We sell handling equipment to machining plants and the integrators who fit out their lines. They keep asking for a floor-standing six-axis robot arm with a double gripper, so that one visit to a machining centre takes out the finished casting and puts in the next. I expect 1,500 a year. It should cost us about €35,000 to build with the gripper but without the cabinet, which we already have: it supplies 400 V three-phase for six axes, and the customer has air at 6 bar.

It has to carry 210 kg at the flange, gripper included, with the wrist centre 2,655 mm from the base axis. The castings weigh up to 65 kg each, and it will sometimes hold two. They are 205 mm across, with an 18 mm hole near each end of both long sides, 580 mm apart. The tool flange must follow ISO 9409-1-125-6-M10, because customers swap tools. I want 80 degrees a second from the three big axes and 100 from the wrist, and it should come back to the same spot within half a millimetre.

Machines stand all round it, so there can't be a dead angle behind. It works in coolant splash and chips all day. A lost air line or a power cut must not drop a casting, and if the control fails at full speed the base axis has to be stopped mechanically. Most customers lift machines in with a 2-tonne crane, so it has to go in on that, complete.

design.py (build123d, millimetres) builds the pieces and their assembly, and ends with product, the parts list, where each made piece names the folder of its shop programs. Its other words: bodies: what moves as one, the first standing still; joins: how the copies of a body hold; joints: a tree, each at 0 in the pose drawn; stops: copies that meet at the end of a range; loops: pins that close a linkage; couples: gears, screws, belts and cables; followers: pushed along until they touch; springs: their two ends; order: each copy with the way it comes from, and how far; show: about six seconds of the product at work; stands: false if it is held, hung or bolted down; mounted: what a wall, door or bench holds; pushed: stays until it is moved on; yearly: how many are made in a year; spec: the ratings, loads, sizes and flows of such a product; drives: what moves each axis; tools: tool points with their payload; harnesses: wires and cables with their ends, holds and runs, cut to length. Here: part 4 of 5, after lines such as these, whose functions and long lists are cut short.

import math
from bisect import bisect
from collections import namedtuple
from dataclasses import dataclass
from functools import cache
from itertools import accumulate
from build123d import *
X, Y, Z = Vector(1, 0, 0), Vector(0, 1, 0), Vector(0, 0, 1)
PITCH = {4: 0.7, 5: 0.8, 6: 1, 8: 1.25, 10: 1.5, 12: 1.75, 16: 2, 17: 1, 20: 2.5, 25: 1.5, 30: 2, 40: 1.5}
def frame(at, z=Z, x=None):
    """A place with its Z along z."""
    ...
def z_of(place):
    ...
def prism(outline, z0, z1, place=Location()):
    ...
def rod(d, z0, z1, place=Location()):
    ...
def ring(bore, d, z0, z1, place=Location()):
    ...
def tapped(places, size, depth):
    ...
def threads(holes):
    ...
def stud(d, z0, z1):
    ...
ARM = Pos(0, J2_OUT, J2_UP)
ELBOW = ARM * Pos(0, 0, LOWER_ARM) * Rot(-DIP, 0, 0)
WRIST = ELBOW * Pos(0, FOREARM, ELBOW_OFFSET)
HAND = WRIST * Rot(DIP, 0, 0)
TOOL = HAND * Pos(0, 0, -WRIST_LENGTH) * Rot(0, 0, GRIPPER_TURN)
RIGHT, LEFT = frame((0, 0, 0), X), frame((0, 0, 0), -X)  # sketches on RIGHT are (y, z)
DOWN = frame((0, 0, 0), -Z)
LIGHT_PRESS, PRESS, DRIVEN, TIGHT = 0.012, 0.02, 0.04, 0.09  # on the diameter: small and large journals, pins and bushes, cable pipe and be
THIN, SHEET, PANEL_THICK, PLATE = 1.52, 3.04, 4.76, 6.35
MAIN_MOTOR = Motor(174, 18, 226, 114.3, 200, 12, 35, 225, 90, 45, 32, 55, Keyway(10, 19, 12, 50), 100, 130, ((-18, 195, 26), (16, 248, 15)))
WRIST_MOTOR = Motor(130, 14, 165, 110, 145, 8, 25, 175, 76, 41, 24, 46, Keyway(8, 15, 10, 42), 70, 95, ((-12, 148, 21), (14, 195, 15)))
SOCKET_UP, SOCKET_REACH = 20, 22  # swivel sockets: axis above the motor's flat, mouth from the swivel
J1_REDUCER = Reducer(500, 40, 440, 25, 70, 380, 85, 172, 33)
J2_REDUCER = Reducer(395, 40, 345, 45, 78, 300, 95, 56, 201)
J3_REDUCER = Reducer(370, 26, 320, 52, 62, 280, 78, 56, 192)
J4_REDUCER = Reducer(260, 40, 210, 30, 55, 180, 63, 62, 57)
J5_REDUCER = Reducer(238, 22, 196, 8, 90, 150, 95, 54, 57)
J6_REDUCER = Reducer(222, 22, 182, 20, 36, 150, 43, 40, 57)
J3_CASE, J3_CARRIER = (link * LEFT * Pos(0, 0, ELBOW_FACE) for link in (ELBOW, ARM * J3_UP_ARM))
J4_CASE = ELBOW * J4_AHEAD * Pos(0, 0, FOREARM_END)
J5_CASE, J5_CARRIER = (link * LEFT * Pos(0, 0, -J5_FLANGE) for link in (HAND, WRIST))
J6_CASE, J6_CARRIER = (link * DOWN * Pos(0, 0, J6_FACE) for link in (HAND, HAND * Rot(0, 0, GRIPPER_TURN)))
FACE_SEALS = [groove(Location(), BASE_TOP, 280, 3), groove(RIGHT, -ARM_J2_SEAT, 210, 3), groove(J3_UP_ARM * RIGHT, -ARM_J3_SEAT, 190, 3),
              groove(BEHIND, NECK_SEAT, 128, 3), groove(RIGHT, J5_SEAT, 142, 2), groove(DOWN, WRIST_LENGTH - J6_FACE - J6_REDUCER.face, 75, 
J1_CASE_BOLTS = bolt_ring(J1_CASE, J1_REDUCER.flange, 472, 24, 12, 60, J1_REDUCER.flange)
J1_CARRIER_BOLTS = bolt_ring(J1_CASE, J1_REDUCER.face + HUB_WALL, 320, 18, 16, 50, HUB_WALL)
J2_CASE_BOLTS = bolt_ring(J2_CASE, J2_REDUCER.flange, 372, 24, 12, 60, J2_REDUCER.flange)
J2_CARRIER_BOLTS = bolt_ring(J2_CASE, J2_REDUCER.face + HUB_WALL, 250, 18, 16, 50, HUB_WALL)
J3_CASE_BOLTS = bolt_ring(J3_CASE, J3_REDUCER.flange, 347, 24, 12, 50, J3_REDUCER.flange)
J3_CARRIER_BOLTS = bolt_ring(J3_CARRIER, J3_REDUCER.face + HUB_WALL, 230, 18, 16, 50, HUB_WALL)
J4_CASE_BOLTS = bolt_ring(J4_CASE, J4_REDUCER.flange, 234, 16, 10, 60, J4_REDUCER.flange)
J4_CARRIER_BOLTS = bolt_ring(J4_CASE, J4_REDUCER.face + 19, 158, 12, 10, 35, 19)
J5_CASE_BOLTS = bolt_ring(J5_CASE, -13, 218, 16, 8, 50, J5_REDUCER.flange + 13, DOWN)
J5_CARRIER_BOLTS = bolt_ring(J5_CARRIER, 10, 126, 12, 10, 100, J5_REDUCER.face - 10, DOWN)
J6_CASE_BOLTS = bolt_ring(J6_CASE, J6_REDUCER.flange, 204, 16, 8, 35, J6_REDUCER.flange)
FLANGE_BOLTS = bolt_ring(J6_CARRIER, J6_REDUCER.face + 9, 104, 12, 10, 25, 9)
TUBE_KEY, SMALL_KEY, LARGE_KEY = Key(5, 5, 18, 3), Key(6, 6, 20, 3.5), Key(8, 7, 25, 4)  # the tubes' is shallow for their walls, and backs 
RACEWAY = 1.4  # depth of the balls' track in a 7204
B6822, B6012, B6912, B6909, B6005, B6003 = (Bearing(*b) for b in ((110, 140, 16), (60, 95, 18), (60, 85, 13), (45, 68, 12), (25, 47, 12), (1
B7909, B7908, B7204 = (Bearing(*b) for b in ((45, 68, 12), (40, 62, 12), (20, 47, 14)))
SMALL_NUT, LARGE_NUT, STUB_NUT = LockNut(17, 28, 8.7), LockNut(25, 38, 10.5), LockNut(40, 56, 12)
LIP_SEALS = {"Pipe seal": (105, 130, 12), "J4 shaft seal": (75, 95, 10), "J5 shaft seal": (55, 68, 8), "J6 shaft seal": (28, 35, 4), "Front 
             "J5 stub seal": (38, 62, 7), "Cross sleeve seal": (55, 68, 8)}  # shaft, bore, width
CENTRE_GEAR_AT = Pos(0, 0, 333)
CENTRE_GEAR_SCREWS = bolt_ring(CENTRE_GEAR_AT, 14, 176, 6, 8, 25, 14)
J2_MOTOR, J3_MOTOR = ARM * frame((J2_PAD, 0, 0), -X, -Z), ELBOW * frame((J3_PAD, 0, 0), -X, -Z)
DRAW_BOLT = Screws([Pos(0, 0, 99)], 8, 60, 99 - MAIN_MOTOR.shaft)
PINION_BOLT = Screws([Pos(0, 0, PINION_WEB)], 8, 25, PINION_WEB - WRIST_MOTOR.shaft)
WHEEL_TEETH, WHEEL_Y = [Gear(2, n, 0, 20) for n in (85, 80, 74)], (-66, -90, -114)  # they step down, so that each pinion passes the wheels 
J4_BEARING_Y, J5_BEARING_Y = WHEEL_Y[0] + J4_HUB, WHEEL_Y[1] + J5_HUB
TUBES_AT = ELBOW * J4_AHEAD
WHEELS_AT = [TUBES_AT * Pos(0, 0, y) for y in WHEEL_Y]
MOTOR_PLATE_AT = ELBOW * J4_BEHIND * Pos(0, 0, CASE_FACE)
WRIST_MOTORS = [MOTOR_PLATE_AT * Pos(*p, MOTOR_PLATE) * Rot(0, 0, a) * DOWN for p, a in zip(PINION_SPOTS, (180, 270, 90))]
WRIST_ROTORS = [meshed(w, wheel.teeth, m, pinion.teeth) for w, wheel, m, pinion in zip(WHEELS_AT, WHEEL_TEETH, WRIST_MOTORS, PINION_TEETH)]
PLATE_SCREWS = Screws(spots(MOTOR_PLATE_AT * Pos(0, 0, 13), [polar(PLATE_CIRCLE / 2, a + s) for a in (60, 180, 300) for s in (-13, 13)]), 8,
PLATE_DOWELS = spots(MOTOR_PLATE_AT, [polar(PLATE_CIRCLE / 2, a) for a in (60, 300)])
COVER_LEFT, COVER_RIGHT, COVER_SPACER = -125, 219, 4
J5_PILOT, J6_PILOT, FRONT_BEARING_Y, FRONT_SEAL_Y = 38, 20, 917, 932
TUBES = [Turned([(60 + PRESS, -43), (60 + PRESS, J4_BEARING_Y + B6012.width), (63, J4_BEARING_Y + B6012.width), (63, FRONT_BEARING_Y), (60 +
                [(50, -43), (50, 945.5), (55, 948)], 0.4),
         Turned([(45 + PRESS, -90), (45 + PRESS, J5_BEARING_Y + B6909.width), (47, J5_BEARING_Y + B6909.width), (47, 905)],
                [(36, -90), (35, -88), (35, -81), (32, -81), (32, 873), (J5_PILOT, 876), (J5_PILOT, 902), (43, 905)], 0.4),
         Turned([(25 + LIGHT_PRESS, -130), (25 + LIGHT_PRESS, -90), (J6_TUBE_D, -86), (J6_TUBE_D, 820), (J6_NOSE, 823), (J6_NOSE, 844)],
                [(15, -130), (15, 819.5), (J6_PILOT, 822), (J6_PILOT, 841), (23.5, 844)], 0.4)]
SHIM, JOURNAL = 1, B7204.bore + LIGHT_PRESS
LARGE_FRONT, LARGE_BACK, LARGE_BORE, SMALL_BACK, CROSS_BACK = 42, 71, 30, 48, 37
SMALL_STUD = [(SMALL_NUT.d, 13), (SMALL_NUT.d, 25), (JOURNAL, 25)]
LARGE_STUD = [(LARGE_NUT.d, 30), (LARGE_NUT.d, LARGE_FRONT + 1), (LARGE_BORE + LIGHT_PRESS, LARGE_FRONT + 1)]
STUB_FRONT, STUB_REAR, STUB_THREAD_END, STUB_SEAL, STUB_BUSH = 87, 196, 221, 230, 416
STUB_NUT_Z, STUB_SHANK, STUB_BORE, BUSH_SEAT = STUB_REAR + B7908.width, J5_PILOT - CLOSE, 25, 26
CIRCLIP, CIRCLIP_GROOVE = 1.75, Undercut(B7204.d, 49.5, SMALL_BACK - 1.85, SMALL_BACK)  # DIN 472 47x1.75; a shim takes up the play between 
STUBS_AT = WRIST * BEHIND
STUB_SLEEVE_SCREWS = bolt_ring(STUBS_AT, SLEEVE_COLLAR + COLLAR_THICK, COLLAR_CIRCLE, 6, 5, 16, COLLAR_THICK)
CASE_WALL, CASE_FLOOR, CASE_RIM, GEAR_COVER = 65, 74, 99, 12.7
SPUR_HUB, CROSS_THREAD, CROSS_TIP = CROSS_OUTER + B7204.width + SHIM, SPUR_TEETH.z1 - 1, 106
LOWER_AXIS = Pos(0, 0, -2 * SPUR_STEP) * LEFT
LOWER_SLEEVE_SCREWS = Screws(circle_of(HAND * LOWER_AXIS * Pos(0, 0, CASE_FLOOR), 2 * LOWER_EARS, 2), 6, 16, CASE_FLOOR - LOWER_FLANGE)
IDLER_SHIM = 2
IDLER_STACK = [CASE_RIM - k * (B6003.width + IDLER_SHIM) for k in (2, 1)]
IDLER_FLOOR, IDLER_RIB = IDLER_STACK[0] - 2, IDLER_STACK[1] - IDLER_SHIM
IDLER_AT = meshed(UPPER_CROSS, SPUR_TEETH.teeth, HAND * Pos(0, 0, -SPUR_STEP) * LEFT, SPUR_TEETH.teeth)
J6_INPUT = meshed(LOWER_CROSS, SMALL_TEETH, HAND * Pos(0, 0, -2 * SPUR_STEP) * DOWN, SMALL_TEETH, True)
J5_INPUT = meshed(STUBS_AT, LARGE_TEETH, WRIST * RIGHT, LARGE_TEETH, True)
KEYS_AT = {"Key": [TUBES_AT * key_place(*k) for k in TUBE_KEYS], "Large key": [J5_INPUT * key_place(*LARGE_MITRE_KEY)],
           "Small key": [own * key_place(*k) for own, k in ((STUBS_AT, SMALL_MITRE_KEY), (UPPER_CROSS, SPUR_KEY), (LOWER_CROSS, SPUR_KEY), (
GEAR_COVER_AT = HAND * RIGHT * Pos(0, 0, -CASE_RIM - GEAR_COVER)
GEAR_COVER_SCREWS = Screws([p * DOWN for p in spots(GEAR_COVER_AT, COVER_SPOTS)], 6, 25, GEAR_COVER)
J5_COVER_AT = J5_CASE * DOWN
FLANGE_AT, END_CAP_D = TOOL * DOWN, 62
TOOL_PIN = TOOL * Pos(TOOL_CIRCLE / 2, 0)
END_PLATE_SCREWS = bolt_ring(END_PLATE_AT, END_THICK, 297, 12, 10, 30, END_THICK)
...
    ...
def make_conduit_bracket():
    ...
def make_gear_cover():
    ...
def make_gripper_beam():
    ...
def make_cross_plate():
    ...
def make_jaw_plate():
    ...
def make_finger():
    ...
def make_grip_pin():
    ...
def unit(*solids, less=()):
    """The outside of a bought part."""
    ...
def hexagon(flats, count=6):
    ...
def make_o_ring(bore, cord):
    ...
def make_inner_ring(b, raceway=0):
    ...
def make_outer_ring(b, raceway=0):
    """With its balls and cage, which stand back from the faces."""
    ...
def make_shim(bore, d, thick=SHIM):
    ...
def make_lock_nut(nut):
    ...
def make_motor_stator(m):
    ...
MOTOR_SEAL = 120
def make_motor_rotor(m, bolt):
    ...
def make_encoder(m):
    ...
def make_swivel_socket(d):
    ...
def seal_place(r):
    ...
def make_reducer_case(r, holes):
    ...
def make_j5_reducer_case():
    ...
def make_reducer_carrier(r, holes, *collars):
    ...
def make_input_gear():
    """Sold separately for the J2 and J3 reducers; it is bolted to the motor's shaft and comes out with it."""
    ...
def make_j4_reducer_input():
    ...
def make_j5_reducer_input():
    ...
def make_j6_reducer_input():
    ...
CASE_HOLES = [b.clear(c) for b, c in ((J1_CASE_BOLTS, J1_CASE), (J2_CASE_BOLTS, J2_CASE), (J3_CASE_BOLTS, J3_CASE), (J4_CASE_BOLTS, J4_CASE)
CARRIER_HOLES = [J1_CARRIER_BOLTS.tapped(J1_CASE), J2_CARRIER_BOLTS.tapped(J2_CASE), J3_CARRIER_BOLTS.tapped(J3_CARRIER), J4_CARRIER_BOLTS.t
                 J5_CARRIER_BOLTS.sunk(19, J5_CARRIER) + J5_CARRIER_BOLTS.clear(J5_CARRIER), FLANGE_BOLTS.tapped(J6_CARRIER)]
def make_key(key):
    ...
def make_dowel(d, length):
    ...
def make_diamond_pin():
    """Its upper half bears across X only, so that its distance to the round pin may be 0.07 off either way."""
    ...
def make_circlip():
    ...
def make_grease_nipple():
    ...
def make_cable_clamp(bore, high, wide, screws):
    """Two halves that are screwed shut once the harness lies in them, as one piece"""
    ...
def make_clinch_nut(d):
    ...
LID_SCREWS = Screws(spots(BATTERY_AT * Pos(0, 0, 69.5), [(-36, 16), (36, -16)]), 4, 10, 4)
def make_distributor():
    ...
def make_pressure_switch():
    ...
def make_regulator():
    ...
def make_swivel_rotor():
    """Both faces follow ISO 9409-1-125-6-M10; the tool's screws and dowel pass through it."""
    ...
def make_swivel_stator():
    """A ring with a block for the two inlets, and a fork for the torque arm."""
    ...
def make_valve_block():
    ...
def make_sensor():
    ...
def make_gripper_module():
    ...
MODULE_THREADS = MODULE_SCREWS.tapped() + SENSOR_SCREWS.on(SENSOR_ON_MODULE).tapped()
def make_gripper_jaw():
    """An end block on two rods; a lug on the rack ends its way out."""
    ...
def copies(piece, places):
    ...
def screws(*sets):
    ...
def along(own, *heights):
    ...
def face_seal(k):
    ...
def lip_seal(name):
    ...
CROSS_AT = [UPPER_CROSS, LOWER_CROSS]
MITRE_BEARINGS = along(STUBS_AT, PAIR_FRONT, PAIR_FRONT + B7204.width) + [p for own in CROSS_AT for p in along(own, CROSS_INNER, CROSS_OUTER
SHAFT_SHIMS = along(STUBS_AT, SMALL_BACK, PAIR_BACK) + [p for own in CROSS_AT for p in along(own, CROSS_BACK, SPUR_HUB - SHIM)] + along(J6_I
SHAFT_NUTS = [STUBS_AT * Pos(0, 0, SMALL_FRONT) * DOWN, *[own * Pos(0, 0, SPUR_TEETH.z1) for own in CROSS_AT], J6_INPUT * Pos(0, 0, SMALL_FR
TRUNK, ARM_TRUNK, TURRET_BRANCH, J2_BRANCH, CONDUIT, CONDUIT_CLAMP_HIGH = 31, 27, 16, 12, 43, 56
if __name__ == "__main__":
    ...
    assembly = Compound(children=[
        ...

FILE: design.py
        J3_CARRIER * make_reducer_carrier(J3_REDUCER, CARRIER_HOLES[2]),  # J3 reducer carrier-1
        J3_MOTOR * make_input_gear(),  # J3 reducer input-1
        J3_CASE * seal_place(J3_REDUCER) * make_o_ring(J3_REDUCER.pilot - 5, 3),  # J3 O-ring-1
        *screws(J3_CASE_BOLTS),  # J3 case bolt
        *screws(J3_CARRIER_BOLTS),  # J3 carrier bolt
        ELBOW * make_forearm(),  # Forearm-1

        MOTOR_PLATE_AT * make_motor_plate(),  # Motor plate-1
        *screws(PLATE_SCREWS),  # Motor plate screw
        PLATE_DOWELS[0] * Pos(0, 0, -13) * make_dowel(10, 24),  # Plate dowel-1
        *copies(make_diamond_pin(), along(PLATE_DOWELS[1], -13)),  # Diamond pin
        *copies(make_motor_stator(WRIST_MOTOR), WRIST_MOTORS),  # Wrist motor stator
        *copies(make_motor_rotor(WRIST_MOTOR, PINION_BOLT), WRIST_ROTORS),  # Wrist motor rotor
        *copies(make_encoder(WRIST_MOTOR), WRIST_MOTORS),  # Wrist motor encoder
        *copies(make_swivel_socket(WRIST_MOTOR.sockets[0][2]), [s[0] for s in SOCKETS_AT[3:]]),  # Wrist motor power socket
        *copies(make_swivel_socket(WRIST_MOTOR.sockets[1][2]), [s[1] for s in SOCKETS_AT[3:]]),  # Wrist motor signal socket
        *screws(motor_bolts(WRIST_MOTOR).on(*WRIST_MOTORS)),  # Wrist motor bolt
        WRIST_ROTORS[0] * make_j4_pinion(),  # J4 pinion-1
        WRIST_ROTORS[1] * make_j5_pinion(),  # J5 pinion-1
        WRIST_ROTORS[2] * make_j6_pinion(),  # J6 pinion-1
        *screws(PINION_BOLT.on(*WRIST_ROTORS)),  # Pinion bolt
        WHEELS_AT[0] * make_j4_gear(),  # J4 gear-1
        WHEELS_AT[1] * make_j5_gear(),  # J5 gear-1
        WHEELS_AT[2] * make_j6_gear(),  # J6 gear-1
        TUBES_AT * make_j4_drive_shaft(),  # J4 drive shaft-1
        TUBES_AT * make_j5_drive_shaft(),  # J5 drive shaft-1
        TUBES_AT * make_j6_drive_shaft(),  # J6 drive shaft-1
        TUBES_AT * Pos(0, 0, J4_BEARING_Y) * make_inner_ring(B6012),  # J4 shaft bearing inner-1
        TUBES_AT * Pos(0, 0, J4_BEARING_Y) * make_outer_ring(B6012),  # J4 shaft bearing outer-1
        TUBES_AT * Pos(0, 0, J5_BEARING_Y) * make_inner_ring(B6909),  # J5 shaft bearing inner-1
        TUBES_AT * Pos(0, 0, J5_BEARING_Y) * make_outer_ring(B6909),  # J5 shaft bearing outer-1
        MOTOR_PLATE_AT * make_inner_ring(B6005),  # J6 shaft bearing inner-1
        MOTOR_PLATE_AT * make_outer_ring(B6005),  # J6 shaft bearing outer-1
        TUBES_AT * unit(ring(25.1, 42, WHEEL_Y[1] - 4, WHEEL_Y[1])),  # Thrust bearing-1
        TUBES_AT * Pos(0, 0, J4_BEARING_Y - 2) * DOWN * lip_seal("J4 shaft seal"),  # J4 shaft seal-1
        TUBES_AT * Pos(0, 0, J5_BEARING_Y - 2) * DOWN * lip_seal("J5 shaft seal"),  # J5 shaft seal-1
        WHEELS_AT[1] * Pos(0, 0, 9) * DOWN * lip_seal("J6 shaft seal"),  # J6 shaft seal-1
        MOTOR_PLATE_AT * unit(rod(TUBES[2].inside[0][0] + TIGHT, 4, 10), less=[rod(13, 5, 10)]),  # Tube plug-1
        *copies(make_key(TUBE_KEY), KEYS_AT["Key"]),  # Key
        TUBES_AT * make_bearing_plate(),  # Bearing plate-1
        TUBES_AT * Pos(0, 0, FRONT_BEARING_Y) * make_inner_ring(B6912),  # Front tube bearing inner-1
        TUBES_AT * Pos(0, 0, FRONT_BEARING_Y) * make_outer_ring(B6912),  # Front tube bearing outer-1
        TUBES_AT * Pos(0, 0, FRONT_SEAL_Y) * lip_seal("Front tube seal"),  # Front tube seal-1

        J4_CASE * make_reducer_case(J4_REDUCER, CASE_HOLES[3]),  # J4 reducer case-1
        J4_CASE * make_reducer_carrier(J4_REDUCER, CARRIER_HOLES[3], 0),  # J4 reducer carrier-1
        J4_CASE * make_j4_reducer_input(),  # J4 reducer input-1
        J4_CASE * seal_place(J4_REDUCER) * make_o_ring(J4_REDUCER.pilot - 5, 3),  # J4 O-ring-1
        *screws(J4_CASE_BOLTS),  # J4 case bolt
        *screws(J4_CARRIER_BOLTS),  # J4 carrier bolt
        WRIST * make_wrist_body(),  # Wrist body-1
        STUBS_AT * make_j5_stub_shaft(),  # J5 stub shaft-1
        STUBS_AT * make_j6_stub_shaft(),  # J6 stub shaft-1
        STUBS_AT * make_stub_sleeve(),  # Stub sleeve-1
        *screws(STUB_SLEEVE_SCREWS),  # Stub sleeve screw
        STUBS_AT * Pos(0, 0, STUB_FRONT - SHIM) * make_shim(45, 55),  # Stub shim-1
        STUBS_AT * Pos(0, 0, STUB_FRONT) * make_inner_ring(B7909),  # Stub bearing inner-1
        STUBS_AT * Pos(0, 0, STUB_FRONT) * make_outer_ring(B7909),  # Stub bearing outer-1
        STUBS_AT * Pos(0, 0, STUB_REAR - SHIM) * make_shim(40, 50),  # Preload shim-1
        STUBS_AT * Pos(0, 0, STUB_REAR) * make_inner_ring(B7908),  # Rear stub bearing inner-1
        STUBS_AT * Pos(0, 0, STUB_REAR) * make_outer_ring(B7908),  # Rear stub bearing outer-1
        STUBS_AT * Pos(0, 0, STUB_NUT_Z) * make_lock_nut(STUB_NUT),  # Stub nut-1
        STUBS_AT * Pos(0, 0, STUB_SEAL) * DOWN * lip_seal("J5 stub seal"),  # J5 stub seal-1
        STUBS_AT * Pos(0, 0, STUB_BUSH) * unit(ring(J6_PILOT, BUSH_SEAT + DRIVEN, 0, 15)),  # Stub bush-1
        STUBS_AT * Pos(0, 0, SMALL_BACK) * make_shim(37, 47),  # Circlip shim-1
        STUBS_AT * Pos(0, 0, CIRCLIP_GROOVE.z1) * DOWN * make_circlip(),  # Stub circlip-1
        *copies(make_inner_ring(B7204, RACEWAY), MITRE_BEARINGS),  # Mitre bearing inner
        *copies(make_outer_ring(B7204, RACEWAY), MITRE_BEARINGS),  # Mitre bearing outer
        *copies(make_shim(20, 28), SHAFT_SHIMS),  # Shaft shim
        *copies(make_lock_nut(SMALL_NUT), SHAFT_NUTS),  # Shaft nut
        *copies(make_key(SMALL_KEY), KEYS_AT["Small key"]),  # Small key
        *copies(make_small_mitre_gear(), [STUBS_AT, J6_INPUT]),  # Small mitre gear
        J5_INPUT * make_large_mitre_gear(),  # Large mitre gear-1
        KEYS_AT["Large key"][0] * make_key(LARGE_KEY),  # Large key-1
        J5_INPUT * Pos(0, 0, LARGE_BACK) * make_shim(30, 42),  # Large mitre shim-1
        J5_INPUT * Pos(0, 0, LARGE_FRONT) * DOWN * make_lock_nut(LARGE_NUT),  # Large mitre nut-1
        *copies(make_cross_shaft(), CROSS_AT),  # Cross shaft
        *copies(make_cross_shaft_spacer(), CROSS_AT),  # Cross shaft spacer
        WRIST * LEFT * make_upper_cross_sleeve(),  # Upper cross sleeve-1

        HAND * LEFT * Pos(0, 0, CASE_WALL + 1) * lip_seal("Cross sleeve seal"),  # Cross sleeve seal-1
        HAND * LOWER_AXIS * make_lower_cross_sleeve(),  # Lower cross sleeve-1
        *screws(LOWER_SLEEVE_SCREWS),  # Cross sleeve screw
        *copies(make_wrist_spur_gear(), CROSS_AT),  # Wrist spur gear
        IDLER_AT * make_idler_gear(),  # Idler gear-1
        IDLER_AT * make_idler_pin(),  # Idler pin-1
        *copies(make_inner_ring(B6003), along(IDLER_AT, *IDLER_STACK)),  # Wrist bearing inner
        *copies(make_outer_ring(B6003), along(IDLER_AT, *IDLER_STACK)),  # Wrist bearing outer
        *copies(make_shim(17, 24, IDLER_SHIM), along(IDLER_AT, IDLER_RIB, CASE_RIM - IDLER_SHIM)),  # Idler shim

        J5_CASE * make_j5_reducer_case(),  # J5 reducer case-1
        J5_CARRIER * make_reducer_carrier(J5_REDUCER, CARRIER_HOLES[4], 39),  # J5 reducer carrier-1
        J5_INPUT * make_j5_reducer_input(),  # J5 reducer input-1
        J5_CASE * seal_place(J5_REDUCER) * make_o_ring(J5_REDUCER.pilot - 5, 3),  # J5 O-ring-1
        *screws(J5_CASE_BOLTS),  # J5 case bolt
        *screws(J5_CARRIER_BOLTS),  # J5 carrier bolt
        J5_COVER_AT * make_j5_cover(),  # J5 cover-1
        HAND * make_tilting_housing(),  # Tilting housing-1
        GEAR_COVER_AT * make_gear_cover(),  # Gear cover-1
        *screws(GEAR_COVER_SCREWS)[:5],  # Gear cover screw

        J6_CASE * make_reducer_case(J6_REDUCER, CASE_HOLES[5]),  # J6 reducer case-1
        J6_CARRIER * make_reducer_carrier(J6_REDUCER, CARRIER_HOLES[5], 0),  # J6 reducer carrier-1
        J6_INPUT * make_j6_reducer_input(),  # J6 reducer input-1
        J6_CASE * seal_place(J6_REDUCER) * make_o_ring(J6_REDUCER.pilot - 5, 3),  # J6 O-ring-1
        *screws(J6_CASE_BOLTS),  # J6 case bolt
        *screws(FLANGE_BOLTS),  # J6 carrier bolt
        FLANGE_AT * make_tool_flange(),  # Tool flange-1
        FLANGE_AT * Pos(0, 0, -17) * unit(rod(END_CAP_D, 0, 8), less=[rod(END_CAP_D - 4, 0, 6)]),  # Flange cap-1
        Location() * face_seal(1),  # J1 face seal-1
        ARM * face_seal(2),  # J2 face seal-1
        ARM * face_seal(3),  # J3 face seal-1
        WRIST * face_seal(4),  # J4 face seal-1
        WRIST * face_seal(5),  # J5 face seal-1
        FLANGE_AT * face_seal(6),  # J6 face seal-1
        *copies(make_grease_nipple(), NIPPLES_AT),  # Grease nipple
        *copies(unit(rod(10, -8, 0), less=[prism(hexagon(5), -4, 0)]), PLUGS_AT),  # Grease plug
        WRIST * NECK_PLUG * unit(rod(NECK_PLUG_D, -8, 0), less=[prism(hexagon(12), -5, 0)]),  # Neck plug-1

        Location() * make_j1_cover_wall(),  # J1 cover wall-1
        Pos(0, 0, J1_COVER.z1) * make_j1_cover_top(),  # J1 cover top-1
        J2_COVER_AT * make_j2_cover_wall(),  # J2 cover wall-1
        J2_COVER_AT * Pos(0, 0, J2_COVER.z1) * make_j2_cover_end(),  # J2 cover end-1
        SIDE_AT * make_j3_cover_wall(),  # J3 cover wall-1
        SIDE_AT * Pos(0, 0, J3_COVER.z1) * make_j3_cover_end(),  # J3 cover end-1
        REAR_AT * make_elbow_cover_roof(),  # Elbow cover roof-1
        REAR_AT * make_elbow_cover_pan(),  # Elbow cover pan-1
        WRIST_BACK_AT * make_elbow_cover_back(),  # Elbow cover back-1
        *copies(make_cover_post(), POSTS_AT),  # Cover post
        *copies(unit(ring(6.4, 12, -THIN - COVER_SPACER, -THIN)), COVER_SIDE_SCREWS.places),  # Cover spacer
        *screws(COVER_SIDE_SCREWS),  # Cover side screw
        SIDE_AT * make_hood_roof(),  # Hood roof-1
        SIDE_AT * Pos(0, 0, HOOD.z1) * make_hood_right_side(),  # Hood right side-1
        SIDE_AT * Pos(0, 0, HOOD.z0 - THIN) * make_hood_left_side(),  # Hood left side-1
        *copies(make_cover_tab(), TABS_AT),  # Cover tab
        *screws(TAB_SCREW.on(*TABS_AT), POST_SCREW.on(*POSTS_AT), GUARD_SCREWS, DUCT_SCREWS, BOTTOM_SCREWS, APRON_SCREWS),  # Cover screw
        Location() * make_cable_guard(),  # Cable guard-1
        ARM * make_cable_duct(),  # Cable duct-1

        REAR_AT * make_equipment_deck(),  # Equipment deck-1
        *copies(make_clinch_nut(6), DECK_NUTS[6]),  # Deck nut
        *copies(make_clinch_nut(4), DECK_NUTS[4]),  # Side nut
        *screws(DECK_SCREWS),  # Deck screw
        REAR_AT * make_elbow_cable_bracket(),  # Elbow cable bracket-1
        *screws(OUTRIGGER_SCREWS),  # Bracket screw
        DISTRIBUTOR_AT * make_distributor(),  # Distributor-1
        SWITCH_AT * make_pressure_switch(),  # Pressure switch-1
        REGULATOR_AT * make_regulator(),  # Regulator-1
        *screws(SWITCH_SCREWS, SIDE_SCREWS.on(REGULATOR_AT)),  # Side screw
        CLAMPS_AT[0] * make_cable_clamp(TRUNK, CLAMP_HIGH, CLAMP_WIDE, CLAMP_SCREWS),  # Base cable clamp-1
        *copies(make_cable_clamp(ARM_TRUNK, CLAMP_HIGH, CLAMP_WIDE, CLAMP_SCREWS), CLAMPS_AT[1:]),  # Arm cable clamp
        SMALL_CLAMP_AT * make_cable_clamp(TURRET_BRANCH, SMALL_CLAMP_HIGH, SMALL_CLAMP_WIDE, SMALL_CLAMP_SCREWS),  # Turret cable clamp-1
        RIB_CLAMP_AT * make_cable_clamp(J2_BRANCH, SMALL_CLAMP_HIGH, SMALL_CLAMP_WIDE, SMALL_CLAMP_SCREWS),  # Rib cable clamp-1
        *copies(make_cable_clamp(CONDUIT, CONDUIT_CLAMP_HIGH, CLAMP_WIDE, CLAMP_SCREWS), CONDUIT_CLAMPS_AT),  # Conduit clamp
        *screws(CLAMP_SCREWS.on(*CLAMPS_AT, *CONDUIT_CLAMPS_AT), SMALL_CLAMP_SCREWS.on(SMALL_CLAMP_AT, RIB_CLAMP_AT), DISTRIBUTOR_SCREWS),  # Clamp screw

        TOOL * make_swivel_rotor(),  # Feed-through rotor-1
        STATOR_AT * make_swivel_stator(),  # Feed-through stator-1
        TOOL_PIN * Pos(0, 0, -41) * make_dowel(10, 50),  # Tool dowel-1
        BEAM_AT * make_gripper_beam(),  # Gripper beam-1
        *screws(TOOL_SCREWS),  # Tool screw
        *copies(make_cross_plate(), CROSSES_AT),  # Cross plate
        *screws(CROSS_SCREWS.on(*CROSSES_AT)),  # Cross plate screw
        *copies(make_gripper_module(), MODULES_AT),  # Gripper module
        *screws(MODULE_SCREWS.on(*MODULES_AT)),  # Module screw
        *copies(make_gripper_jaw(), JAWS_AT),  # Gripper jaw
        *copies(make_jaw_plate(), [j * PLATE_ON_JAW for j in JAWS_AT]),  # Jaw plate
        *screws(JAW_PLATE_SCREWS.on(*JAWS_AT)),  # Jaw plate screw
        *copies(make_finger(), [j * FINGER_ON_JAW for j in JAWS_AT]),  # Finger
        *copies(make_grip_pin(), [j * FINGER_ON_JAW * GRIP_PIN_ON_FINGER for j in JAWS_AT]),  # Grip pin
        *screws(FINGER_SCREWS.on(*JAWS_AT)),  # Finger screw
        *copies(make_valve_block(), VALVES_AT),  # Valve block
        *screws(VALVE_SCREWS.on(*VALVES_AT)),  # Valve screw
        *copies(make_sensor(), JAW_SENSORS_AT),  # Jaw sensor
        *copies(make_sensor(), PART_SENSORS_AT),  # Part sensor
        *screws(SENSOR_SCREWS.on(*JAW_SENSORS_AT, *PART_SENSORS_AT)),  # Sensor screw
        HAND * make_conduit_bracket(),  # Conduit bracket-1
        *screws(TAIL_SCREWS),  # Conduit bracket screw
    ])

# ---------------------------------------------------------------- wiring
# Rails, all from the cabinet through the two inlets:
#   400 V three-phase from the six-axis amplifier, with PE: 16 A lasting to J1, 21 A to J2 and J3 (2.05 N m/A, 375 V at top speed), 8 A to each wrist motor (1.5 N m/A, 335 V)
#   24 V, 6 A from the stop unit to the six spring-applied brakes; either stop channel cuts this rail and the amplifier
#   Motors and brakes have fine-stranded single cores, loose in their sleeves, which bear the twist of J1
#   5 V, 1.8 A to the six encoders, with their data pairs, in the encoder cables; 6 V from the four cells, fused and spliced to each, keeps their counts with the cabinet unplugged
#   24 V, 0.3 A through the distributor to the pressure switch, the four jaw sensors and the two part sensors, and 24 V, 0.2 A to the four gripper valves; air at 6 bar beside them
#   One IO-Link line to each valve block switches its valves and reports its station: jaws open, pins home, workpiece there. The arm moves off only on these
# Without current the valves close the jaws, and a piloted check valve in each module keeps them shut if the air fails or a hose tears.


def at(place, x=0, y=0, z=0):
    return (place * Pos(x, y, z)).position


def x_of(place):
    return Plane(place).x_dir


def lead(place, *points):
    return [at(place, *p) for p in points]


def end(on, by, place, **more):
    return {"on": on, "by": by, "at": place.position, "out": z_of(place), **more}


def clamped(name, place, high=CLAMP_HIGH):
    return {"by": name, "at": at(place, z=high / 2), "along": x_of(place)}


def breakout(place):
    return {"at": place.position, "along": z_of(place)}


def sleeved(*via, colour=""):
    return {"via": list(via), "cover": colour + "sleeve"}


MOTOR_COPIES = [("Main", 1), ("Arm", 1), ("Arm", 2), ("Wrist", 1), ("Wrist", 2), ("Wrist", 3)]
PHASES = {"Main": ("4 mm2 PTFE", 16), "Arm": ("4 mm2 PTFE", 21), "Wrist": ("1.5 mm2", 8)}  # the motors' rated amps; PTFE is good for 200 C, and so for these in a bundle


def motor(k, parts=("stator", "encoder", "power socket", "signal socket")):
    size, n = MOTOR_COPIES[k - 1]
    return [f"{size} motor {part}-{n}" for part in parts]


def motor_plugs(k):
    power, signal = motor(k)[2:]
    mouths = [p * frame((SOCKET_REACH, 0, SOCKET_UP), X) for p in SOCKETS_AT[k - 1]]
    return {f"M{k}": end(power, "M23 6" if k < 4 else "M17 6", mouths[0], keyed="axis label"), f"E{k}": end(signal, "M12 8", mouths[1], keyed="axis label")}


def cable(kind, d, start, to, first, cores):
    return {"kind": kind, "d": d, "from": start, "to": to, "cores": [[net, str(first + n), str(n + 1), colour, amps] for n, (net, colour, amps) in enumerate(cores)]}


def motor_wires(k):
    """Pins 1 to 12 of the power inlet are its 40 A contacts, 13 to 28 take 16 A, and 29 to 40 take 10 A."""
    size, amps = PHASES[MOTOR_COPIES[k - 1][0]]
    power = [(f"U{k}", "brown", amps), (f"V{k}", "black", amps), (f"W{k}", "grey", amps), ("PE", "green-yellow", 0)]
    return [*[[net, f"power.{4 * k - 4 + n}", f"M{k}.{n}", f"{size} {colour} flex 600 V", a] for n, (net, colour, a) in enumerate(power, 1)],
            *[[net, f"power.{26 + 2 * k + n}", f"M{k}.{4 + n}", f"0.5 mm2 {colour} flex 600 V", 1] for n, (net, colour) in enumerate((("BRAKE+", "red"), ("BRAKE-", "blue")), 1)]]


def encoder_cable(k):
    cores = [("+5V", "red", 0.3), ("0V", "black", 0.3), (f"DATA{k}+", "green", 0.01), (f"DATA{k}-", "yellow", 0.01), ("+6V", "orange", 0.001)]
    return cable("6x0.25 screened twisted robot cable", 6, "signal", f"E{k}", 5 * k - 4, cores)


def hose(d, start, to):
    return {"kind": f"blue PU hose {d}x{d - 2}", "d": d, "from": start, "to": to}


def line(name, after, start, to, run, what):
    return {"name": name, "after": after, "ends": {"a": start, "b": to}, "runs": [["a", *run, "b"]], "cables": [what]}


VALVE_SUPPLY = [("VALVE 24V", "white", 0.2), ("VALVE 0V", "pink", 0.2)]
LINK_CORES = [("LINK1", "black", 0.02), ("LINK2", "violet", 0.02)]
SWITCH_CORES = [("USER 24V", "brown", 0.3), ("USER 0V", "blue", 0.3), ("PRESSURE", "grey", 0.01)]
SENSORS = {f"{kind} sensor-{k}": p for kind, places in (("Jaw", JAW_SENSORS_AT), ("Part", PART_SENSORS_AT)) for k, p in enumerate(places, 1)}
PANEL_INSIDE = [p * Pos(0, 0, z) * DOWN for p, z in ((INLETS[0].at, -6), (INLETS[1].at, -6), (AIR_INLET_AT, -14), (BATTERY_AT, -16))]


def station_cores(k):
    """In the pin order of an IO-Link class B port."""
    return [SWITCH_CORES[0], VALVE_SUPPLY[0], SWITCH_CORES[1], LINK_CORES[k - 1], VALVE_SUPPLY[1]]


def sensor_lead(name, station, x, run, *signals):
    cores = [("USER 24V", "brown", 0.03), *[(f"{name} {s}", "white", 0.01) for s in signals[1:]], ("USER 0V", "blue", 0.03), (f"{name} {signals[0]}", "black", 0.01)]
    socket = end(f"Valve block-{station}", f"M8 {len(cores)}", VALVES_AT[station - 1] * frame((x, -60, 16), -Y), keyed="port label")
    return line(f"{name} lead", "@panel", end(name, "lead", SENSORS[name] * frame((26, 0, SENSOR_HIGH / 2), X)), socket, run, cable(f"{len(cores)}x0.14 cable", 3.5, "a", "b", 1, cores))


def port(x, y, z, way):
    return DISTRIBUTOR_AT * frame((x, y, z), way)


ARM_HARNESS = {
    "name": "Arm", "after": "@panel",  # made up on the panel and drawn in with it
    "ends": {"power": end("Connector panel-1", "heavy-duty 40", PANEL_INSIDE[0], drawn="Power inlet-1", amps=40, fitted_in_place=True),
             "signal": end("Connector panel-1", "heavy-duty 72", PANEL_INSIDE[1], drawn="Signal inlet-1", amps=10, fitted_in_place=True),
             "air": end("Air inlet-1", "fitting", PANEL_INSIDE[2]), "battery": end("Battery box-1", "lead", PANEL_INSIDE[3]),
             "backup": {"by": "splice", "at": (60, 65 - BOX_BACK, 58), "along": Y},
             "base earth": {"on": "Earth screw-1", "by": "ring M6", "at": EARTH_SPOTS[0].position, "out": X, "row": -Y},
             "panel earth": {"on": "Earth screw-3", "by": "ring M6", "at": EARTH_SPOTS[2].position, "out": Z, "row": Y},
             **{f"frame {k}": end("Power inlet-1", "ferrule", PANEL_INSIDE[0] * Pos(x, 0)) for k, x in ((1, -51), (2, 51))},
             "arm earth": {"on": "Earth screw-2", "by": "ring M6", "at": EARTH_SPOTS[1].position, "out": -Z, "row": -X},
             **{name: plug for k in range(1, 7) for name, plug in motor_plugs(k).items()},
             "user": end("Distributor-1", "M12 8", port(50, 150, 35, -X)), "user air": end("Distributor-1", "fitting", port(50, 173, 35, -X))},
    "holds": {"base": clamped("Base cable clamp-1", CLAMPS_AT[0]), "turret": clamped("Turret cable clamp-1", SMALL_CLAMP_AT, SMALL_CLAMP_HIGH),
              **{name: clamped(f"Arm cable clamp-{k}", CLAMPS_AT[k]) for k, name in enumerate(("table", "post", "arm low", "arm high", "bracket", "plate"), 1)},
              "rib": clamped("Rib cable clamp-1", RIB_CLAMP_AT, SMALL_CLAMP_HIGH), "shoulder": breakout(frame((58, -170, 422), (0.48, 0.8, 0.36))),
              "elbow": breakout(ELBOW * frame((20, -205, 365), (0.28, 0, -0.96)))},
    "runs": [sleeved("power", 235, "base"), sleeved("signal", 235, "base"), ["air", 200, "base"], ["battery", 55, "backup"], sleeved("backup", 170, "base"),
             ["base earth", 260, (-40, -585, 60), (-20, -530, 58), "base"], ["frame 2", 210, "base"], ["frame 1", 78, "panel earth"], ["arm low", 170, "arm earth"],
             sleeved("base", 1060, (15, -320, 58), (35, -130, 45), (20, -35, 110), (15, -28, 300), (5, -30, 430), (-50, -35, 470), (-120, -70, 425), "turret"),
             sleeved("turret", 305, (-110, -255, 402), (-45, -240, 408), (10, -215, 410), "shoulder"),
             sleeved("shoulder", 205, (120, -100, 465), "M1"), ["shoulder", 290, (150, -110, 480), "E1"], sleeved("shoulder", 280, "rib"),
             sleeved("rib", 300, (52, 140, 525), (85, 185, 590), (110, 200, 670), "M2"), ["rib", 345, (55, 140, 510), (95, 175, 570), (150, 200, 645), "E2"],
             sleeved("base", 1030, (-15, -320, 58), (-40, -120, 42), (-15, 8, 105), (5, 18, 300), (22, 18, 390), (-25, 15, 460), (-100, 8, 440), "table"),
             sleeved("table", 325, (-300, 5, 410), (-385, 70, 418), "post"),
             sleeved("post", 635, (-450, 280, 620), (-460, 365, 810), "arm low", colour="grey "), sleeved("arm low", 336, "arm high"),
             sleeved("arm high", 850, (-455, 450, 1520), (-480, 580, 1660), (-490, 650, 1820), (-420, 625, 1930), "bracket", colour="grey "),
             sleeved("bracket", 436, *lead(ELBOW, (-200, 110, 380), (-140, -30, 395), (-70, -80, 412)), "plate"),
             ["bracket", 305, "user"], ["bracket", 345, "user air"], sleeved("plate", 90, "M4"), ["plate", 155, "E4"], sleeved("plate", 131, "elbow"),
             sleeved("elbow", 84, "M5"), ["elbow", 145, "E5"], sleeved("elbow", 200, *lead(ELBOW, (28, -215, 250)), "M6"), ["elbow", 220, *lead(ELBOW, (28, -235, 240)), "E6"],
             sleeved("elbow", 400, *lead(ELBOW, (28, -195, 230), (60, -200, 145), (90, -150, 140)), "M3"), ["elbow", 455, *lead(ELBOW, (28, -180, 230), (80, -185, 130), (165, -160, 100)), "E3"]],
    "wires": [*[[net, f"backup.{pole}", to, f"0.25 mm2 {colour}", 0.001] for net, pole, pin, colour in (("+6V", 1, 5, "red"), ("0V", 2, 2, "black"))
                for to in (f"battery.{pole}", *[f"signal.{5 * k + pin}" for k in range(6)])],
              *[w for k in range(1, 7) for w in motor_wires(k)], ["PE", "frame 1.1", "panel earth.1", "4 mm2 green-yellow flex"], ["PE", "frame 2.1", "base earth.1", "4 mm2 green-yellow flex"],
              ["PE", "power.28", "arm earth.1", "2.5 mm2 green-yellow flex"]],
    "cables": [*[encoder_cable(k) for k in range(1, 7)], hose(8, "air", "user air"),
               cable("8x0.34 robot cable", 7, "signal", "user", 31, SWITCH_CORES + VALVE_SUPPLY + LINK_CORES)],
}

# The wrist loop winds once round the neck either way as J4 turns, and swings with J5; cable and hose end at the feed-through, ahead of J6
DRESS_PACK = {
    "name": "Dress pack", "after": "@panel",
    "ends": {"out": end("Distributor-1", "M12 8", port(60, 185, 40, Y), keyed="port label"), "air": end("Distributor-1", "fitting", port(60, 185, 18, Y)),
             "slip ring": end("Feed-through stator-1", "M12 8", STATOR_AT * STATOR_PORTS[0]), "supply": end("Feed-through stator-1", "fitting", STATOR_AT * STATOR_PORTS[1])},
    "holds": {name: clamped(f"Conduit clamp-{k + 1}", CONDUIT_CLAMPS_AT[k], CONDUIT_CLAMP_HIGH) for k, name in enumerate(("deck", "forearm", "hand"))},
    "runs": [["out", 79, "deck"], ["air", 119, "deck"], {"via": ["deck", 492, *lead(ELBOW, (80, 540, 362)), "forearm"], "cover": "conduit 32"},
             {"via": ["forearm", 1420, *lead(HAND, (120, -175, 270), (70, 40, 200), (-20, 240, 120), (-160, 345, 10), (-205, 135, -50)), "hand"], "cover": "conduit 32"},
             ["hand", 175, "slip ring"], ["hand", 215, "supply"]],
    "cables": [cable("6x0.25 robot cable", 5.6, "out", "slip ring", 1, SWITCH_CORES[:2] + VALVE_SUPPLY + LINK_CORES), hose(8, "air", "supply")],
}


def station_lines(k):
    """Cable and hose from the feed-through's rotor to a valve block."""
    inlets = [VALVES_AT[k - 1] * frame((x * (3 - 2 * k), 30, 16), Y) for x in (-18, 18)]
    kinds = (("cable", "M8 5", cable("5x0.25 robot cable", 5.2, "a", "b", 1, station_cores(k))), ("hose", "fitting", hose(8, "a", "b")))
    return [line(f"Station {k} {name}", "@panel", end("Feed-through rotor-1", by, TOOL * outlet, keyed="station label"), end(f"Valve block-{k}", by, inlet), [long], what)
            for (name, by, what), outlet, inlet, long in zip(kinds, ROTOR_PORTS[k - 1], inlets, (135, 220))]


HOSE_LENGTHS = (280, 325, 245, 300, 325, 280, 300, 245)
HARNESSES = [
    ARM_HARNESS, DRESS_PACK, *[harness for k in (1, 2) for harness in station_lines(k)],
    line("Pressure switch lead", "@panel", end("Distributor-1", "M8 3", port(112, 60, 55, X)), end("Pressure switch-1", "lead", SWITCH_AT * frame((-52, 22, 25), -X)),
         [250, *lead(ELBOW, (185, 40, 360), (160, 5, 280))], cable("3x0.25 cable", 4.5, "a", "b", 1, SWITCH_CORES)),
    line("Pressure switch hose", "@panel", end("Distributor-1", "fitting", port(112, 60, 28, X)), end("Pressure switch-1", "fitting", SWITCH_AT * frame((50, 22, 25), X)),
         [285, *lead(ELBOW, (165, 100, 370), (165, 195, 290))], hose(4, "a", "b")),
    *[line(f"Regulator hose {k}", "@panel", end("Distributor-1", "fitting", port(112, y, z, X)), end("Regulator-1", "fitting", REGULATOR_AT * Pos(x, 0, 26)),
           [long, *lead(ELBOW, (out - 25, y + 8, 365), (out, y + 25, 215))], hose(8, "a", "b")) for k, y, z, x, out, long in ((1, 230, 30, -18, 225, 355), (2, 250, 48, 18, 260, 430))],
    *[line(f"Gripper hose {4 * k + n + 1}", "@panel", end(f"Valve block-{k + 1}", "fitting", VALVES_AT[k] * p),
           end(f"Gripper module-{2 * k + n // 2 + 1}", "fitting", MODULES_AT[2 * k + n // 2] * Pos(*MODULE_PORTS[(n + n // 2) % 2], FITTING_HIGH)), [HOSE_LENGTHS[4 * k + n]], hose(6, "a", "b")) for k in (0, 1) for n, p in enumerate(VALVE_MOUTHS)],
    *[harness for k, s in ((1, 1), (2, -1)) for harness in (
        {**sensor_lead(f"Jaw sensor-{2 * k - 1}", k, 0, [135, *lead(BEAM_AT, (s * 224, 205, -18)), "rail", 390, *lead(BEAM_AT, (s * 242, 40, 14), (s * 250, -80, 14), (s * 215, -140, 18))], "HOME", "OPEN"),
         "holds": {"rail": {"tie": f"Cross plate-{k}", "at": at(BEAM_AT, s * (STATION - CROSS_WIDE / 2 - 2), 142, -2), "along": -Plane(BEAM_AT).y_dir}}},
        sensor_lead(f"Jaw sensor-{2 * k}", k, -22 * s, [215], "HOME", "OPEN"), sensor_lead(f"Part sensor-{k}", k, 22 * s, [280, *lead(BEAM_AT, (s * 362, -80, 0), (s * 290, -125, 8))], "THERE"))],
]

# ---------------------------------------------------------------- product

YELLOW, AMBER, BLACK, STEEL = "#f5c800 paint", "#f2a900 paint", "blackened steel", "steel"
IRON, GEAR_STEEL, ALLOY, C45, DC01, S235, AL = ("ductile iron", "case-hardening steel 16MnCr5", "alloy steel 42CrMo4", "steel C45", "steel DC01", "mild steel S235", "aluminium 6061-T6")


def made(material, finish, *names, **more):
    return {n: {"folder": n.lower().replace(" ", "_"), "material": material, "finish": finish, **more} for n in names}


def bought(name, material, finish, grams, **more):
    return {"bought": name, "material": material, "finish": finish, "grams": grams, **more}


def some(name, first, last=None):
    return [f"{name}-{k}" for k in range(first, (last or first) + 1)]


def ones(*names):
    return [f"{n}-1" for n in names]


def rings(name, k=1):
    return [f"{name} inner-{k}", f"{name} outer-{k}"]


def reducer(k):
    return ones(*[f"J{k} reducer {part}" for part in ("case", "carrier", "input")])


REDUCERS = [J1_REDUCER, J2_REDUCER, J3_REDUCER, J4_REDUCER, J5_REDUCER, J6_REDUCER]
REDUCER_DATA = [("hollow ", 4900, (46000, 58000, 6000)), ("", 7000, (38000, 62500, 1500)), ("", 5900, (27000, 49500, 1500)),
                ("hollow ", 1600, (10000, 12000, 900)), ("", 1600, (10500, 10000, 1500)), ("", 1000, (5500, 6750, 600))]  # rated N m; grams of case, carrier, input
INPUT_THREADS = [threads(CENTRE_GEAR_SCREWS.tapped(CENTRE_GEAR_AT)), [], [], [], *[[stud(*tip, shoulder[1] - 2)] for tip, shoulder, _ in (LARGE_STUD, SMALL_STUD)]]
CASE_BOLTS = [J1_CASE_BOLTS, J2_CASE_BOLTS, J3_CASE_BOLTS, J4_CASE_BOLTS, J5_CASE_BOLTS, J6_CASE_BOLTS]
CARRIER_BOLTS = [J1_CARRIER_BOLTS, J2_CARRIER_BOLTS, J3_CARRIER_BOLTS, J4_CARRIER_BOLTS, J5_CARRIER_BOLTS, FLANGE_BOLTS]

MOTOR_DATA = {"Main": ("AC servo motor 400 V 5.5 kW 32 N m with 24 V brake 42 N m and absolute encoder", 19000, 8500, DRAW_BOLT),
              "Arm": ("AC servo motor 400 V 7.5 kW 43 N m with 24 V brake 60 N m and absolute encoder", 23500, 11000, DRAW_BOLT),
              "Wrist": ("AC servo motor 400 V 2.5 kW 12 N m with 24 V brake 12 N m and absolute encoder", 6700, 3000, PINION_BOLT)}
SCREW_SETS = {"Centre gear screw": CENTRE_GEAR_SCREWS, "Main motor bolt": motor_bolts(MAIN_MOTOR), "Draw bolt": DRAW_BOLT, "Pinion bolt": PINION_BOLT, "Cover side screw": COVER_SIDE_SCREWS,
              "End plate screw": END_PLATE_SCREWS, "Bush screw": BUSH_SCREWS, "Cap screw": CAP_SCREWS, "Trunnion screw": PIN_SCREWS, "Eye pin screw": EYE_PIN_SCREWS,
              "Motor plate screw": PLATE_SCREWS, "Wrist motor bolt": motor_bolts(WRIST_MOTOR), "Gear cover screw": GEAR_COVER_SCREWS, "Cover screw": TAB_SCREW, "Deck screw": DECK_SCREWS,
              "Bracket screw": OUTRIGGER_SCREWS, "Conduit bracket screw": TAIL_SCREWS, "Side screw": SIDE_SCREWS, "Clamp screw": CLAMP_SCREWS, "Tool screw": TOOL_SCREWS, "Cross plate screw": CROSS_SCREWS,
              "Stub sleeve screw": STUB_SLEEVE_SCREWS, "Cross sleeve screw": LOWER_SLEEVE_SCREWS, "Sensor screw": SENSOR_SCREWS, "Module screw": MODULE_SCREWS, "Finger screw": FINGER_SCREWS, "Jaw plate screw": JAW_PLATE_SCREWS, "Valve screw": VALVE_SCREWS,
              **{f"J{k + 1} case bolt": s for k, s in enumerate(CASE_BOLTS)}, **{f"J{k + 1} carrier bolt": s for k, s in enumerate(CARRIER_BOLTS)}}
GRIPPER = "low-profile parallel gripper, twin tandem pneumatic cylinder with the area of bore 63, rack and pinion, 25 mm a jaw, hardened rods in roller guides for 250 N m a jaw, piloted check valve in its closing port"
FEED_THROUGH = "rotary feed-through for ISO 9409-1-125, one air passage 10 bar and a pancake slip ring of six tracks 60 V 2 A, with its own bearing, IP65"


def case_bolts(k):
    return some(f"J{k} case bolt", 1, len(CASE_BOLTS[k - 1].places))


def carrier_bolts(k):
    return some(f"J{k} carrier bolt", 1, len(CARRIER_BOLTS[k - 1].places))


PIECES = {
    **made("cast iron", YELLOW, "Base", "J5 cover"),
    **made(IRON, YELLOW, "Turret", "Lower arm", "Wrist body", "Tilting housing", "Balancer can"),
    **made("aluminium A356", YELLOW, "Forearm"), **made("rubber NBR", "black rubber", "Panel gasket"),
    **made(GEAR_STEEL, STEEL, "Centre gear", "J1 pinion", "J4 pinion", "J5 pinion", "J6 pinion", "J4 gear", "J5 gear", "J6 gear", "Large mitre gear", "Small mitre gear", "Wrist spur gear", "Idler gear"),
    **made(GEAR_STEEL, STEEL, "J5 stub shaft", threads=[stud(STUB_NUT.d, STUB_NUT_Z + 2, STUB_THREAD_END)]), **made(GEAR_STEEL, STEEL, "Cross shaft", threads=[stud(SMALL_NUT.d, CROSS_THREAD + 2, CROSS_TIP)]),
    **made(ALLOY, STEEL, "J4 drive shaft", "J5 drive shaft", "J6 drive shaft", "Idler pin"), **made(ALLOY, STEEL, "J6 stub shaft", threads=INPUT_THREADS[5]),
    **made(ALLOY, BLACK, "Trunnion pin", "Eye pin", "Stop pivot"),
    **made(ALLOY, "chrome", "Balancer rod", threads=[stud(ROD_THREAD, ROD_END - ROD_TAIL, ROD_END - 10), stud(ROD_THREAD, -EYE_SHANK + 4, -EYE_SHANK + 34)]),
    **made(C45, BLACK, "Rod eye", threads=threads(EYE_THREAD)),
    **made(C45, BLACK, "Tool flange", "Spring plate"), **made(C45, YELLOW, "Balancer end plate"), **made(C45, "chrome", "Cable pipe", "Upper cross sleeve"), **made(C45, STEEL, "Stub sleeve", "Lower cross sleeve", "Cross shaft spacer"),
    **made("phosphor bronze", "bronze", "Guide bush"), **made("spring steel", BLACK, "Balancer spring", "Balancer middle spring", "Balancer inner spring"), **made("brass C360", "brass", "Grip pin"),
    **made("free-cutting steel 11SMnPb30", "zinc steel", "Cover post", threads=[stud(10, -18, -3)]),
    **made(AL, YELLOW, "Motor plate", threads=threads(MOTOR_PLATE_BACK)), **made(AL, "aluminium", "Bearing plate", "Jaw plate", "Gripper beam", "Cross plate"),
    **made(DC01, YELLOW, "J1 cover wall", "J1 cover top", "J2 cover wall", "J2 cover end", "J3 cover wall", "J3 cover end", "Elbow cover roof", "Elbow cover pan", "Elbow cover back", "Cable duct", "Bottom cover"),
    **made(DC01, AMBER, "Hood roof", "Hood right side", "Hood left side"),
    **made(S235, YELLOW, "Cover tab", "Cable guard", "Equipment deck", "Elbow cable bracket", "Connector panel", "Balancer cap", "Gear cover"),
    **made(S235, BLACK, "Conduit bracket", "Panel bracket"), **made(S235, "zinc steel", "J1 crush tube", "J2 crush tube"), **made("structural steel S355", BLACK, "Finger", "J1 stop lever"),

    **{f"J{k + 1} reducer {part}": bought(f"{kind}cycloidal reducer {r.d} mm, ratio {r.ratio}, {torque} N m, with main bearings and lip seal", "steel", finish, g, threads=listed)
       for k, (r, (kind, torque, grams)) in enumerate(zip(REDUCERS, REDUCER_DATA))
       for part, finish, g, listed in zip(("case", "carrier", "input"), (BLACK, STEEL, STEEL), grams, ([], threads(CARRIER_HOLES[k]), INPUT_THREADS[k]))},
    **{f"{size} motor {part}": bought(name, material, finish, g, threads=threads(bolt.tapped()) if part == "rotor" else [])
       for size, (name, stator, rotor, bolt) in MOTOR_DATA.items()
       for part, material, finish, g in (("stator", "steel", "black paint", stator), ("rotor", "steel", STEEL, rotor), ("encoder", "PBT-GF30", "red plastic", 400),
                                         ("power socket", "zinc", "nickel", 70), ("signal socket", "zinc", "nickel", 30))},
    **{f"{n} {part}": bought(name, "steel", STEEL, round(g * share)) for part, share in (("inner", 0.35), ("outer", 0.65))
       for n, name, g in (("Centre bearing", "ball bearing 6822 C3", 500), ("J4 shaft bearing", "ball bearing 6012-2RS", 420), ("J5 shaft bearing", "ball bearing 6909-2RS C3", 130),
                          ("Front tube bearing", "ball bearing 6912-2RS", 190), ("Stub bearing", "angular contact ball bearing 7909", 130), ("Rear stub bearing", "angular contact ball bearing 7908", 110),
                          ("Mitre bearing", "angular contact ball bearing 7204 B-2RS, for pairing back to back", 110), ("Wrist bearing", "ball bearing 6003 C3", 39))},
    **{f"J6 shaft bearing {part}": {"bought": "BEARING 6005"} for part in ("inner", "outer")},
    **{n: bought("radial shaft seal {}x{}x{}".format(*s) + " with dust lip" * (n in ("Pipe seal", "Cross sleeve seal")), "rubber NBR", "black rubber", round((s[1] ** 2 - s[0] ** 2) * s[2] / 900)) for n, s in LIP_SEALS.items()},
    **{f"J{k + 1} O-ring": {"bought": f"ORING {r.pilot - 5}x3", "material": "rubber NBR"} for k, r in enumerate(REDUCERS)},
    **{f"J{k + 1} face seal": {"bought": f"ORING {g.bore}x{g.cord}", "material": "rubber NBR"} for k, g in enumerate(FACE_SEALS)},
    **{n: {"bought": f"ISO4762 M{s.d}x{s.length} 12.9 with thread lock", "finish": BLACK} for n, s in SCREW_SETS.items()},
    **{n: {"bought": f"ISO4762 M{s.d}x{s.length}", "finish": "zinc steel"} for n, s in (("Panel screw", PANEL_SCREWS), ("Panel bracket screw", DRAWER_SCREWS), ("Inlet screw", INLET_SCREWS[0]), ("Earth screw", EARTH_SCREWS))},
    "Deck nut": {"bought": "CLINCH M6"}, "Side nut": {"bought": "CLINCH M4"},
    "Stub circlip": bought("circlip DIN 472 47x1.75", "spring steel", BLACK, 7, flexible=True), "Earth washer": bought("toothed lock washer DIN 6798 A 6.4", "spring steel", "zinc steel", 0.4),
    **{n: bought(f"shim rings DIN 988 {size}, chosen to suit", "steel", STEEL, g)
       for n, size, g in (("Idler shim", "17x24", 3), ("Shaft shim", "20x28", 2), ("Large mitre shim", "30x42", 5), ("Circlip shim", "37x47", 5), ("Preload shim", "40x50", 5), ("Stub shim", "45x55", 6))},
    **{n: bought(f"self-locking slotted nut GUK M{nut.d}x{PITCH[nut.d]}", "steel", "zinc steel", g, threads=threads(tapped([DOWN], nut.d, nut.high)))
       for n, nut, g in (("Shaft nut", SMALL_NUT, 19), ("Large mitre nut", LARGE_NUT, 42), ("Stub nut", STUB_NUT, 95))},
    "Rod pin": bought("slotted pin ISO 8752 6x50", "spring steel", BLACK, 7),
    "Flange cap": bought("sealing end cap 62x8", "rubber NBR", "black rubber", 30), "Pipe grommet": bought("edge grommet for a 100 mm bore", "rubber NBR", "black rubber", 25),
    "Motor O-ring": {"bought": f"ORING {MOTOR_SEAL}x2", "material": "rubber NBR"},
    "Cover spacer": bought("spacer 6.4x12x4", "steel", "zinc steel", 3), "Plate dowel": {"bought": "ISO2338 10x24"}, "Tool dowel": {"bought": "ISO2338 10x50"},
    "Diamond pin": bought("diamond dowel pin 10x24, hardened and ground", "steel", STEEL, 12),
    "Eyebolt": bought("lifting eyebolt DIN 580 M20", "steel", "zinc steel", 450, threads=[stud(20, 0, -30)]),
    **{n: bought(f"parallel key DIN 6885 A {k.w}x{k.h}x{k.long}", "steel", STEEL, g) for n, k, g in (("Key", TUBE_KEY, 3), ("Small key", SMALL_KEY, 5), ("Large key", LARGE_KEY, 10))},
    "Rod nut": bought("self-locking hexagon nut DIN 985 M30x2", "steel", BLACK, 240, threads=threads(tapped([DOWN], ROD_THREAD, ROD_NUT))),
    "Air inlet nut": bought("thin hexagon nut M16", "brass", "nickel", 20, threads=threads(tapped([DOWN], 16, 8))),
    "Tube plug": bought("core plug DIN 443 15", "steel", "zinc steel", 3), "Rod wiper": bought("rod wiper 50x60x7", "rubber NBR", "black rubber", 12), "Stub bush": bought("sintered bronze plain bearing 20x26x15", "sintered bronze", "bronze", 22),
    "Thrust bearing": bought("needle thrust bearing AXK 2542 with two AS washers", "steel", STEEL, 25),
    "Eye bush": bought("self-lubricating bronze plain bearing 40x46x50", "phosphor bronze", "bronze", 170), "Trunnion bush": bought("flanged self-lubricating bronze plain bearing 40x46x22", "phosphor bronze", "bronze", 90),
    "Stop buffer": bought("polyurethane buffer 63x25, 90 Shore A, with M10 stud", "TPU", "black rubber", 150, threads=[stud(10, 0, -15)]),
    **{f"J{k} buffer": bought(f"cellular polyurethane buffer {CORE_D}x{high} with M10 stud", "TPU", "black rubber", g, threads=[stud(10, 0, -15)]) for k, high, g in ((1, J1_BUFFER, 85), (2, J2_BUFFER, 65))},
    "Neck plug": bought("taper socket plug M25x1.5 with thread sealant", "steel", BLACK, 35, threads=[stud(NECK_PLUG_D, 0, -8)]),
    "Grease nipple": bought("grease nipple DIN 71412 A M10", "steel", "zinc steel", 9, threads=[stud(10, 0, -7)]),
    "Grease plug": bought("taper socket plug M10 with thread sealant", "steel", "zinc steel", 4, threads=[stud(10, 0, -8)]),
    "Power inlet": bought("heavy-duty panel connector size 24 B with six modules: 3 of 4 poles 40 A 830 V, 2 of 8 poles 16 A 400 V, 1 of 12 poles 10 A; its frame has a leading PE contact and two PE terminals", "zinc", "grey paint", 420),
    "Signal inlet": bought("heavy-duty panel connector size 16 B, 72 poles, 10 A", "zinc", "grey paint", 260),
    "Air inlet": bought("bulkhead air coupling M16 for 8 mm hose", "brass", "nickel", 50, threads=[stud(16, 0, -14)]),
    "Battery box": bought("battery box for four D cells, 6 V, with 0.5 A fuse and leads", "ABS", "black plastic", 160, threads=threads(LID_SCREWS.tapped(BATTERY_AT))),
    "Battery lid": bought("lid of the battery box, with contacts", "ABS", "black plastic", 30), "Backup cell": bought("alkaline cell LR20 1.5 V", "steel", "nickel", 140),
    **{n: bought(f"split cable saddle clamp {d} mm with steel sleeves", "PA6", "black plastic", 45)
       for n, d in (("Base cable clamp", TRUNK), ("Arm cable clamp", ARM_TRUNK), ("Turret cable clamp", TURRET_BRANCH), ("Rib cable clamp", J2_BRANCH), ("Conduit clamp", CONDUIT))},
    "Distributor": bought("air manifold with 24 V I/O distributor", "aluminium", "dark grey paint", 1300),
    "Pressure switch": bought("pressure switch 24 V with display", "PBT-GF30", "dark grey plastic", 300),
    "Regulator": bought("in-line pressure regulator 6 bar", "aluminium", "aluminium", 90),
    "Valve block": bought("valve block, two 5/2 solenoid valves 24 V 1 W, with inlet check valve, silencers and an IO-Link node with three sensor ports", "aluminium", "aluminium", 650),
    "Jaw sensor": bought("magnetic piston sensor 24 V with two switch points and lead", "PBT-GF30", "black plastic", 25), "Part sensor": bought("photoelectric proximity sensor 24 V with lead", "PBT-GF30", "black plastic", 25),
    "Gripper module": bought(GRIPPER, "aluminium", "#3a4c78 paint", 1500, threads=threads(MODULE_THREADS)),
    "Gripper jaw": bought(GRIPPER, "steel", STEEL, 1200, threads=threads(JAW_PLATE_SCREWS.tapped())),
    "Feed-through rotor": bought(FEED_THROUGH, "aluminium", "aluminium", 2300), "Feed-through stator": bought(FEED_THROUGH, "aluminium", "aluminium", 900),
}


def stack(k):
    """What turns with the J6 stub or a cross shaft."""
    return [*some("Mitre bearing inner", 2 * k - 1, 2 * k), *some("Shaft shim", 2 * k - 1, 2 * k), f"Small key-{k}", f"Shaft nut-{k}"]


SPRINGS, PLATE_PINS = ones("Balancer spring", "Balancer middle spring", "Balancer inner spring"), ones("Plate dowel", "Diamond pin")
CLINCHED = some("Deck nut", 1, len(DECK_NUTS[6])) + some("Side nut", 1, len(DECK_NUTS[4]))
BODIES = {
    "base": ones("Base"),
    "J1 stop": ones("J1 stop lever"),
    "turret": [*ones("Turret", "J1 reducer case", "J1 O-ring", "Pipe seal", "J2 reducer case", "J2 O-ring", "J1 cover wall", "J1 cover top", "J2 cover wall", "J2 cover end", "Cable guard", "Turret cable clamp", "Rib cable clamp"),
               *case_bolts(1), *case_bolts(2), *motor(1), *motor(2), *some("Main motor bolt", 1, 8), *some("Motor O-ring", 1, 2), *some("J2 buffer", 1, 2), *some("J2 crush tube", 1, 2),
               *some("Trunnion pin", 1, 2), *some("Trunnion screw", 1, 8), *some("Grease nipple", 1, 2), *some("Cover tab", 1, 6), *some("Cover screw", 1, 6), *some("Cover screw", 17, 18),
               *some("Arm cable clamp", 1, 2), *some("Clamp screw", 3, 6), *some("Clamp screw", 21, 24)],
    "lower arm": [*ones("Lower arm", "J2 reducer carrier", "J3 reducer carrier", "Eye pin", "Cable duct", "J2 face seal", "J3 face seal"), *carrier_bolts(2), *carrier_bolts(3), *some("Eye pin screw", 1, 2),
                  "Earth screw-2", "Earth washer-2", *some("Grease plug", 2, 3), *some("Cover screw", 19, 22), *some("Arm cable clamp", 3, 4), *some("Clamp screw", 7, 10)],
    "forearm": [*ones("Forearm", "J3 reducer case", "J3 O-ring", "J4 reducer case", "J4 O-ring", "Motor plate", "J4 shaft bearing outer", "J6 shaft bearing outer", "J4 shaft seal",
                      "Bearing plate", "Front tube bearing outer", "Front tube seal", "J3 cover wall", "J3 cover end",
                      "Elbow cover roof", "Elbow cover pan", "Elbow cover back", "Hood roof", "Hood right side", "Hood left side", "Equipment deck", "Elbow cable bracket", "Distributor", "Pressure switch", "Regulator"),
                *case_bolts(3), *case_bolts(4), *motor(3), *motor(4), *motor(5), *motor(6), *some("Main motor bolt", 9, 12), *some("Wrist motor bolt", 1, 12),
                *some("Motor O-ring", 3, 6), *some("Stop buffer", 1, 2), *some("Motor plate screw", 1, 6), *PLATE_PINS, *some("Grease nipple", 3, 5), "Grease plug-4", *some("Cover post", 1, 3),
                *some("Cover tab", 7, 13), *some("Cover screw", 7, 16), *some("Cover screw", 27, 28), *some("Cover spacer", 1, 2), *some("Cover side screw", 1, 2), *some("Deck screw", 1, 4), *some("Bracket screw", 1, 2), *some("Side screw", 1, 4), *CLINCHED,
                *some("Arm cable clamp", 5, 6), *some("Conduit clamp", 1, 2), *some("Clamp screw", 11, 18), *some("Clamp screw", 25, 26)],
    "wrist": [*ones("Wrist body", "J4 reducer carrier", "J5 reducer carrier", "J4 face seal", "J5 face seal", "Stub sleeve", "Stub bearing outer", "Rear stub bearing outer", "J5 stub seal", "Upper cross sleeve", "Neck plug"),
              *carrier_bolts(4), *carrier_bolts(5), *some("Stub sleeve screw", 1, 6), *some("Mitre bearing outer", 3, 4), "Grease nipple-6", "Grease plug-7"],
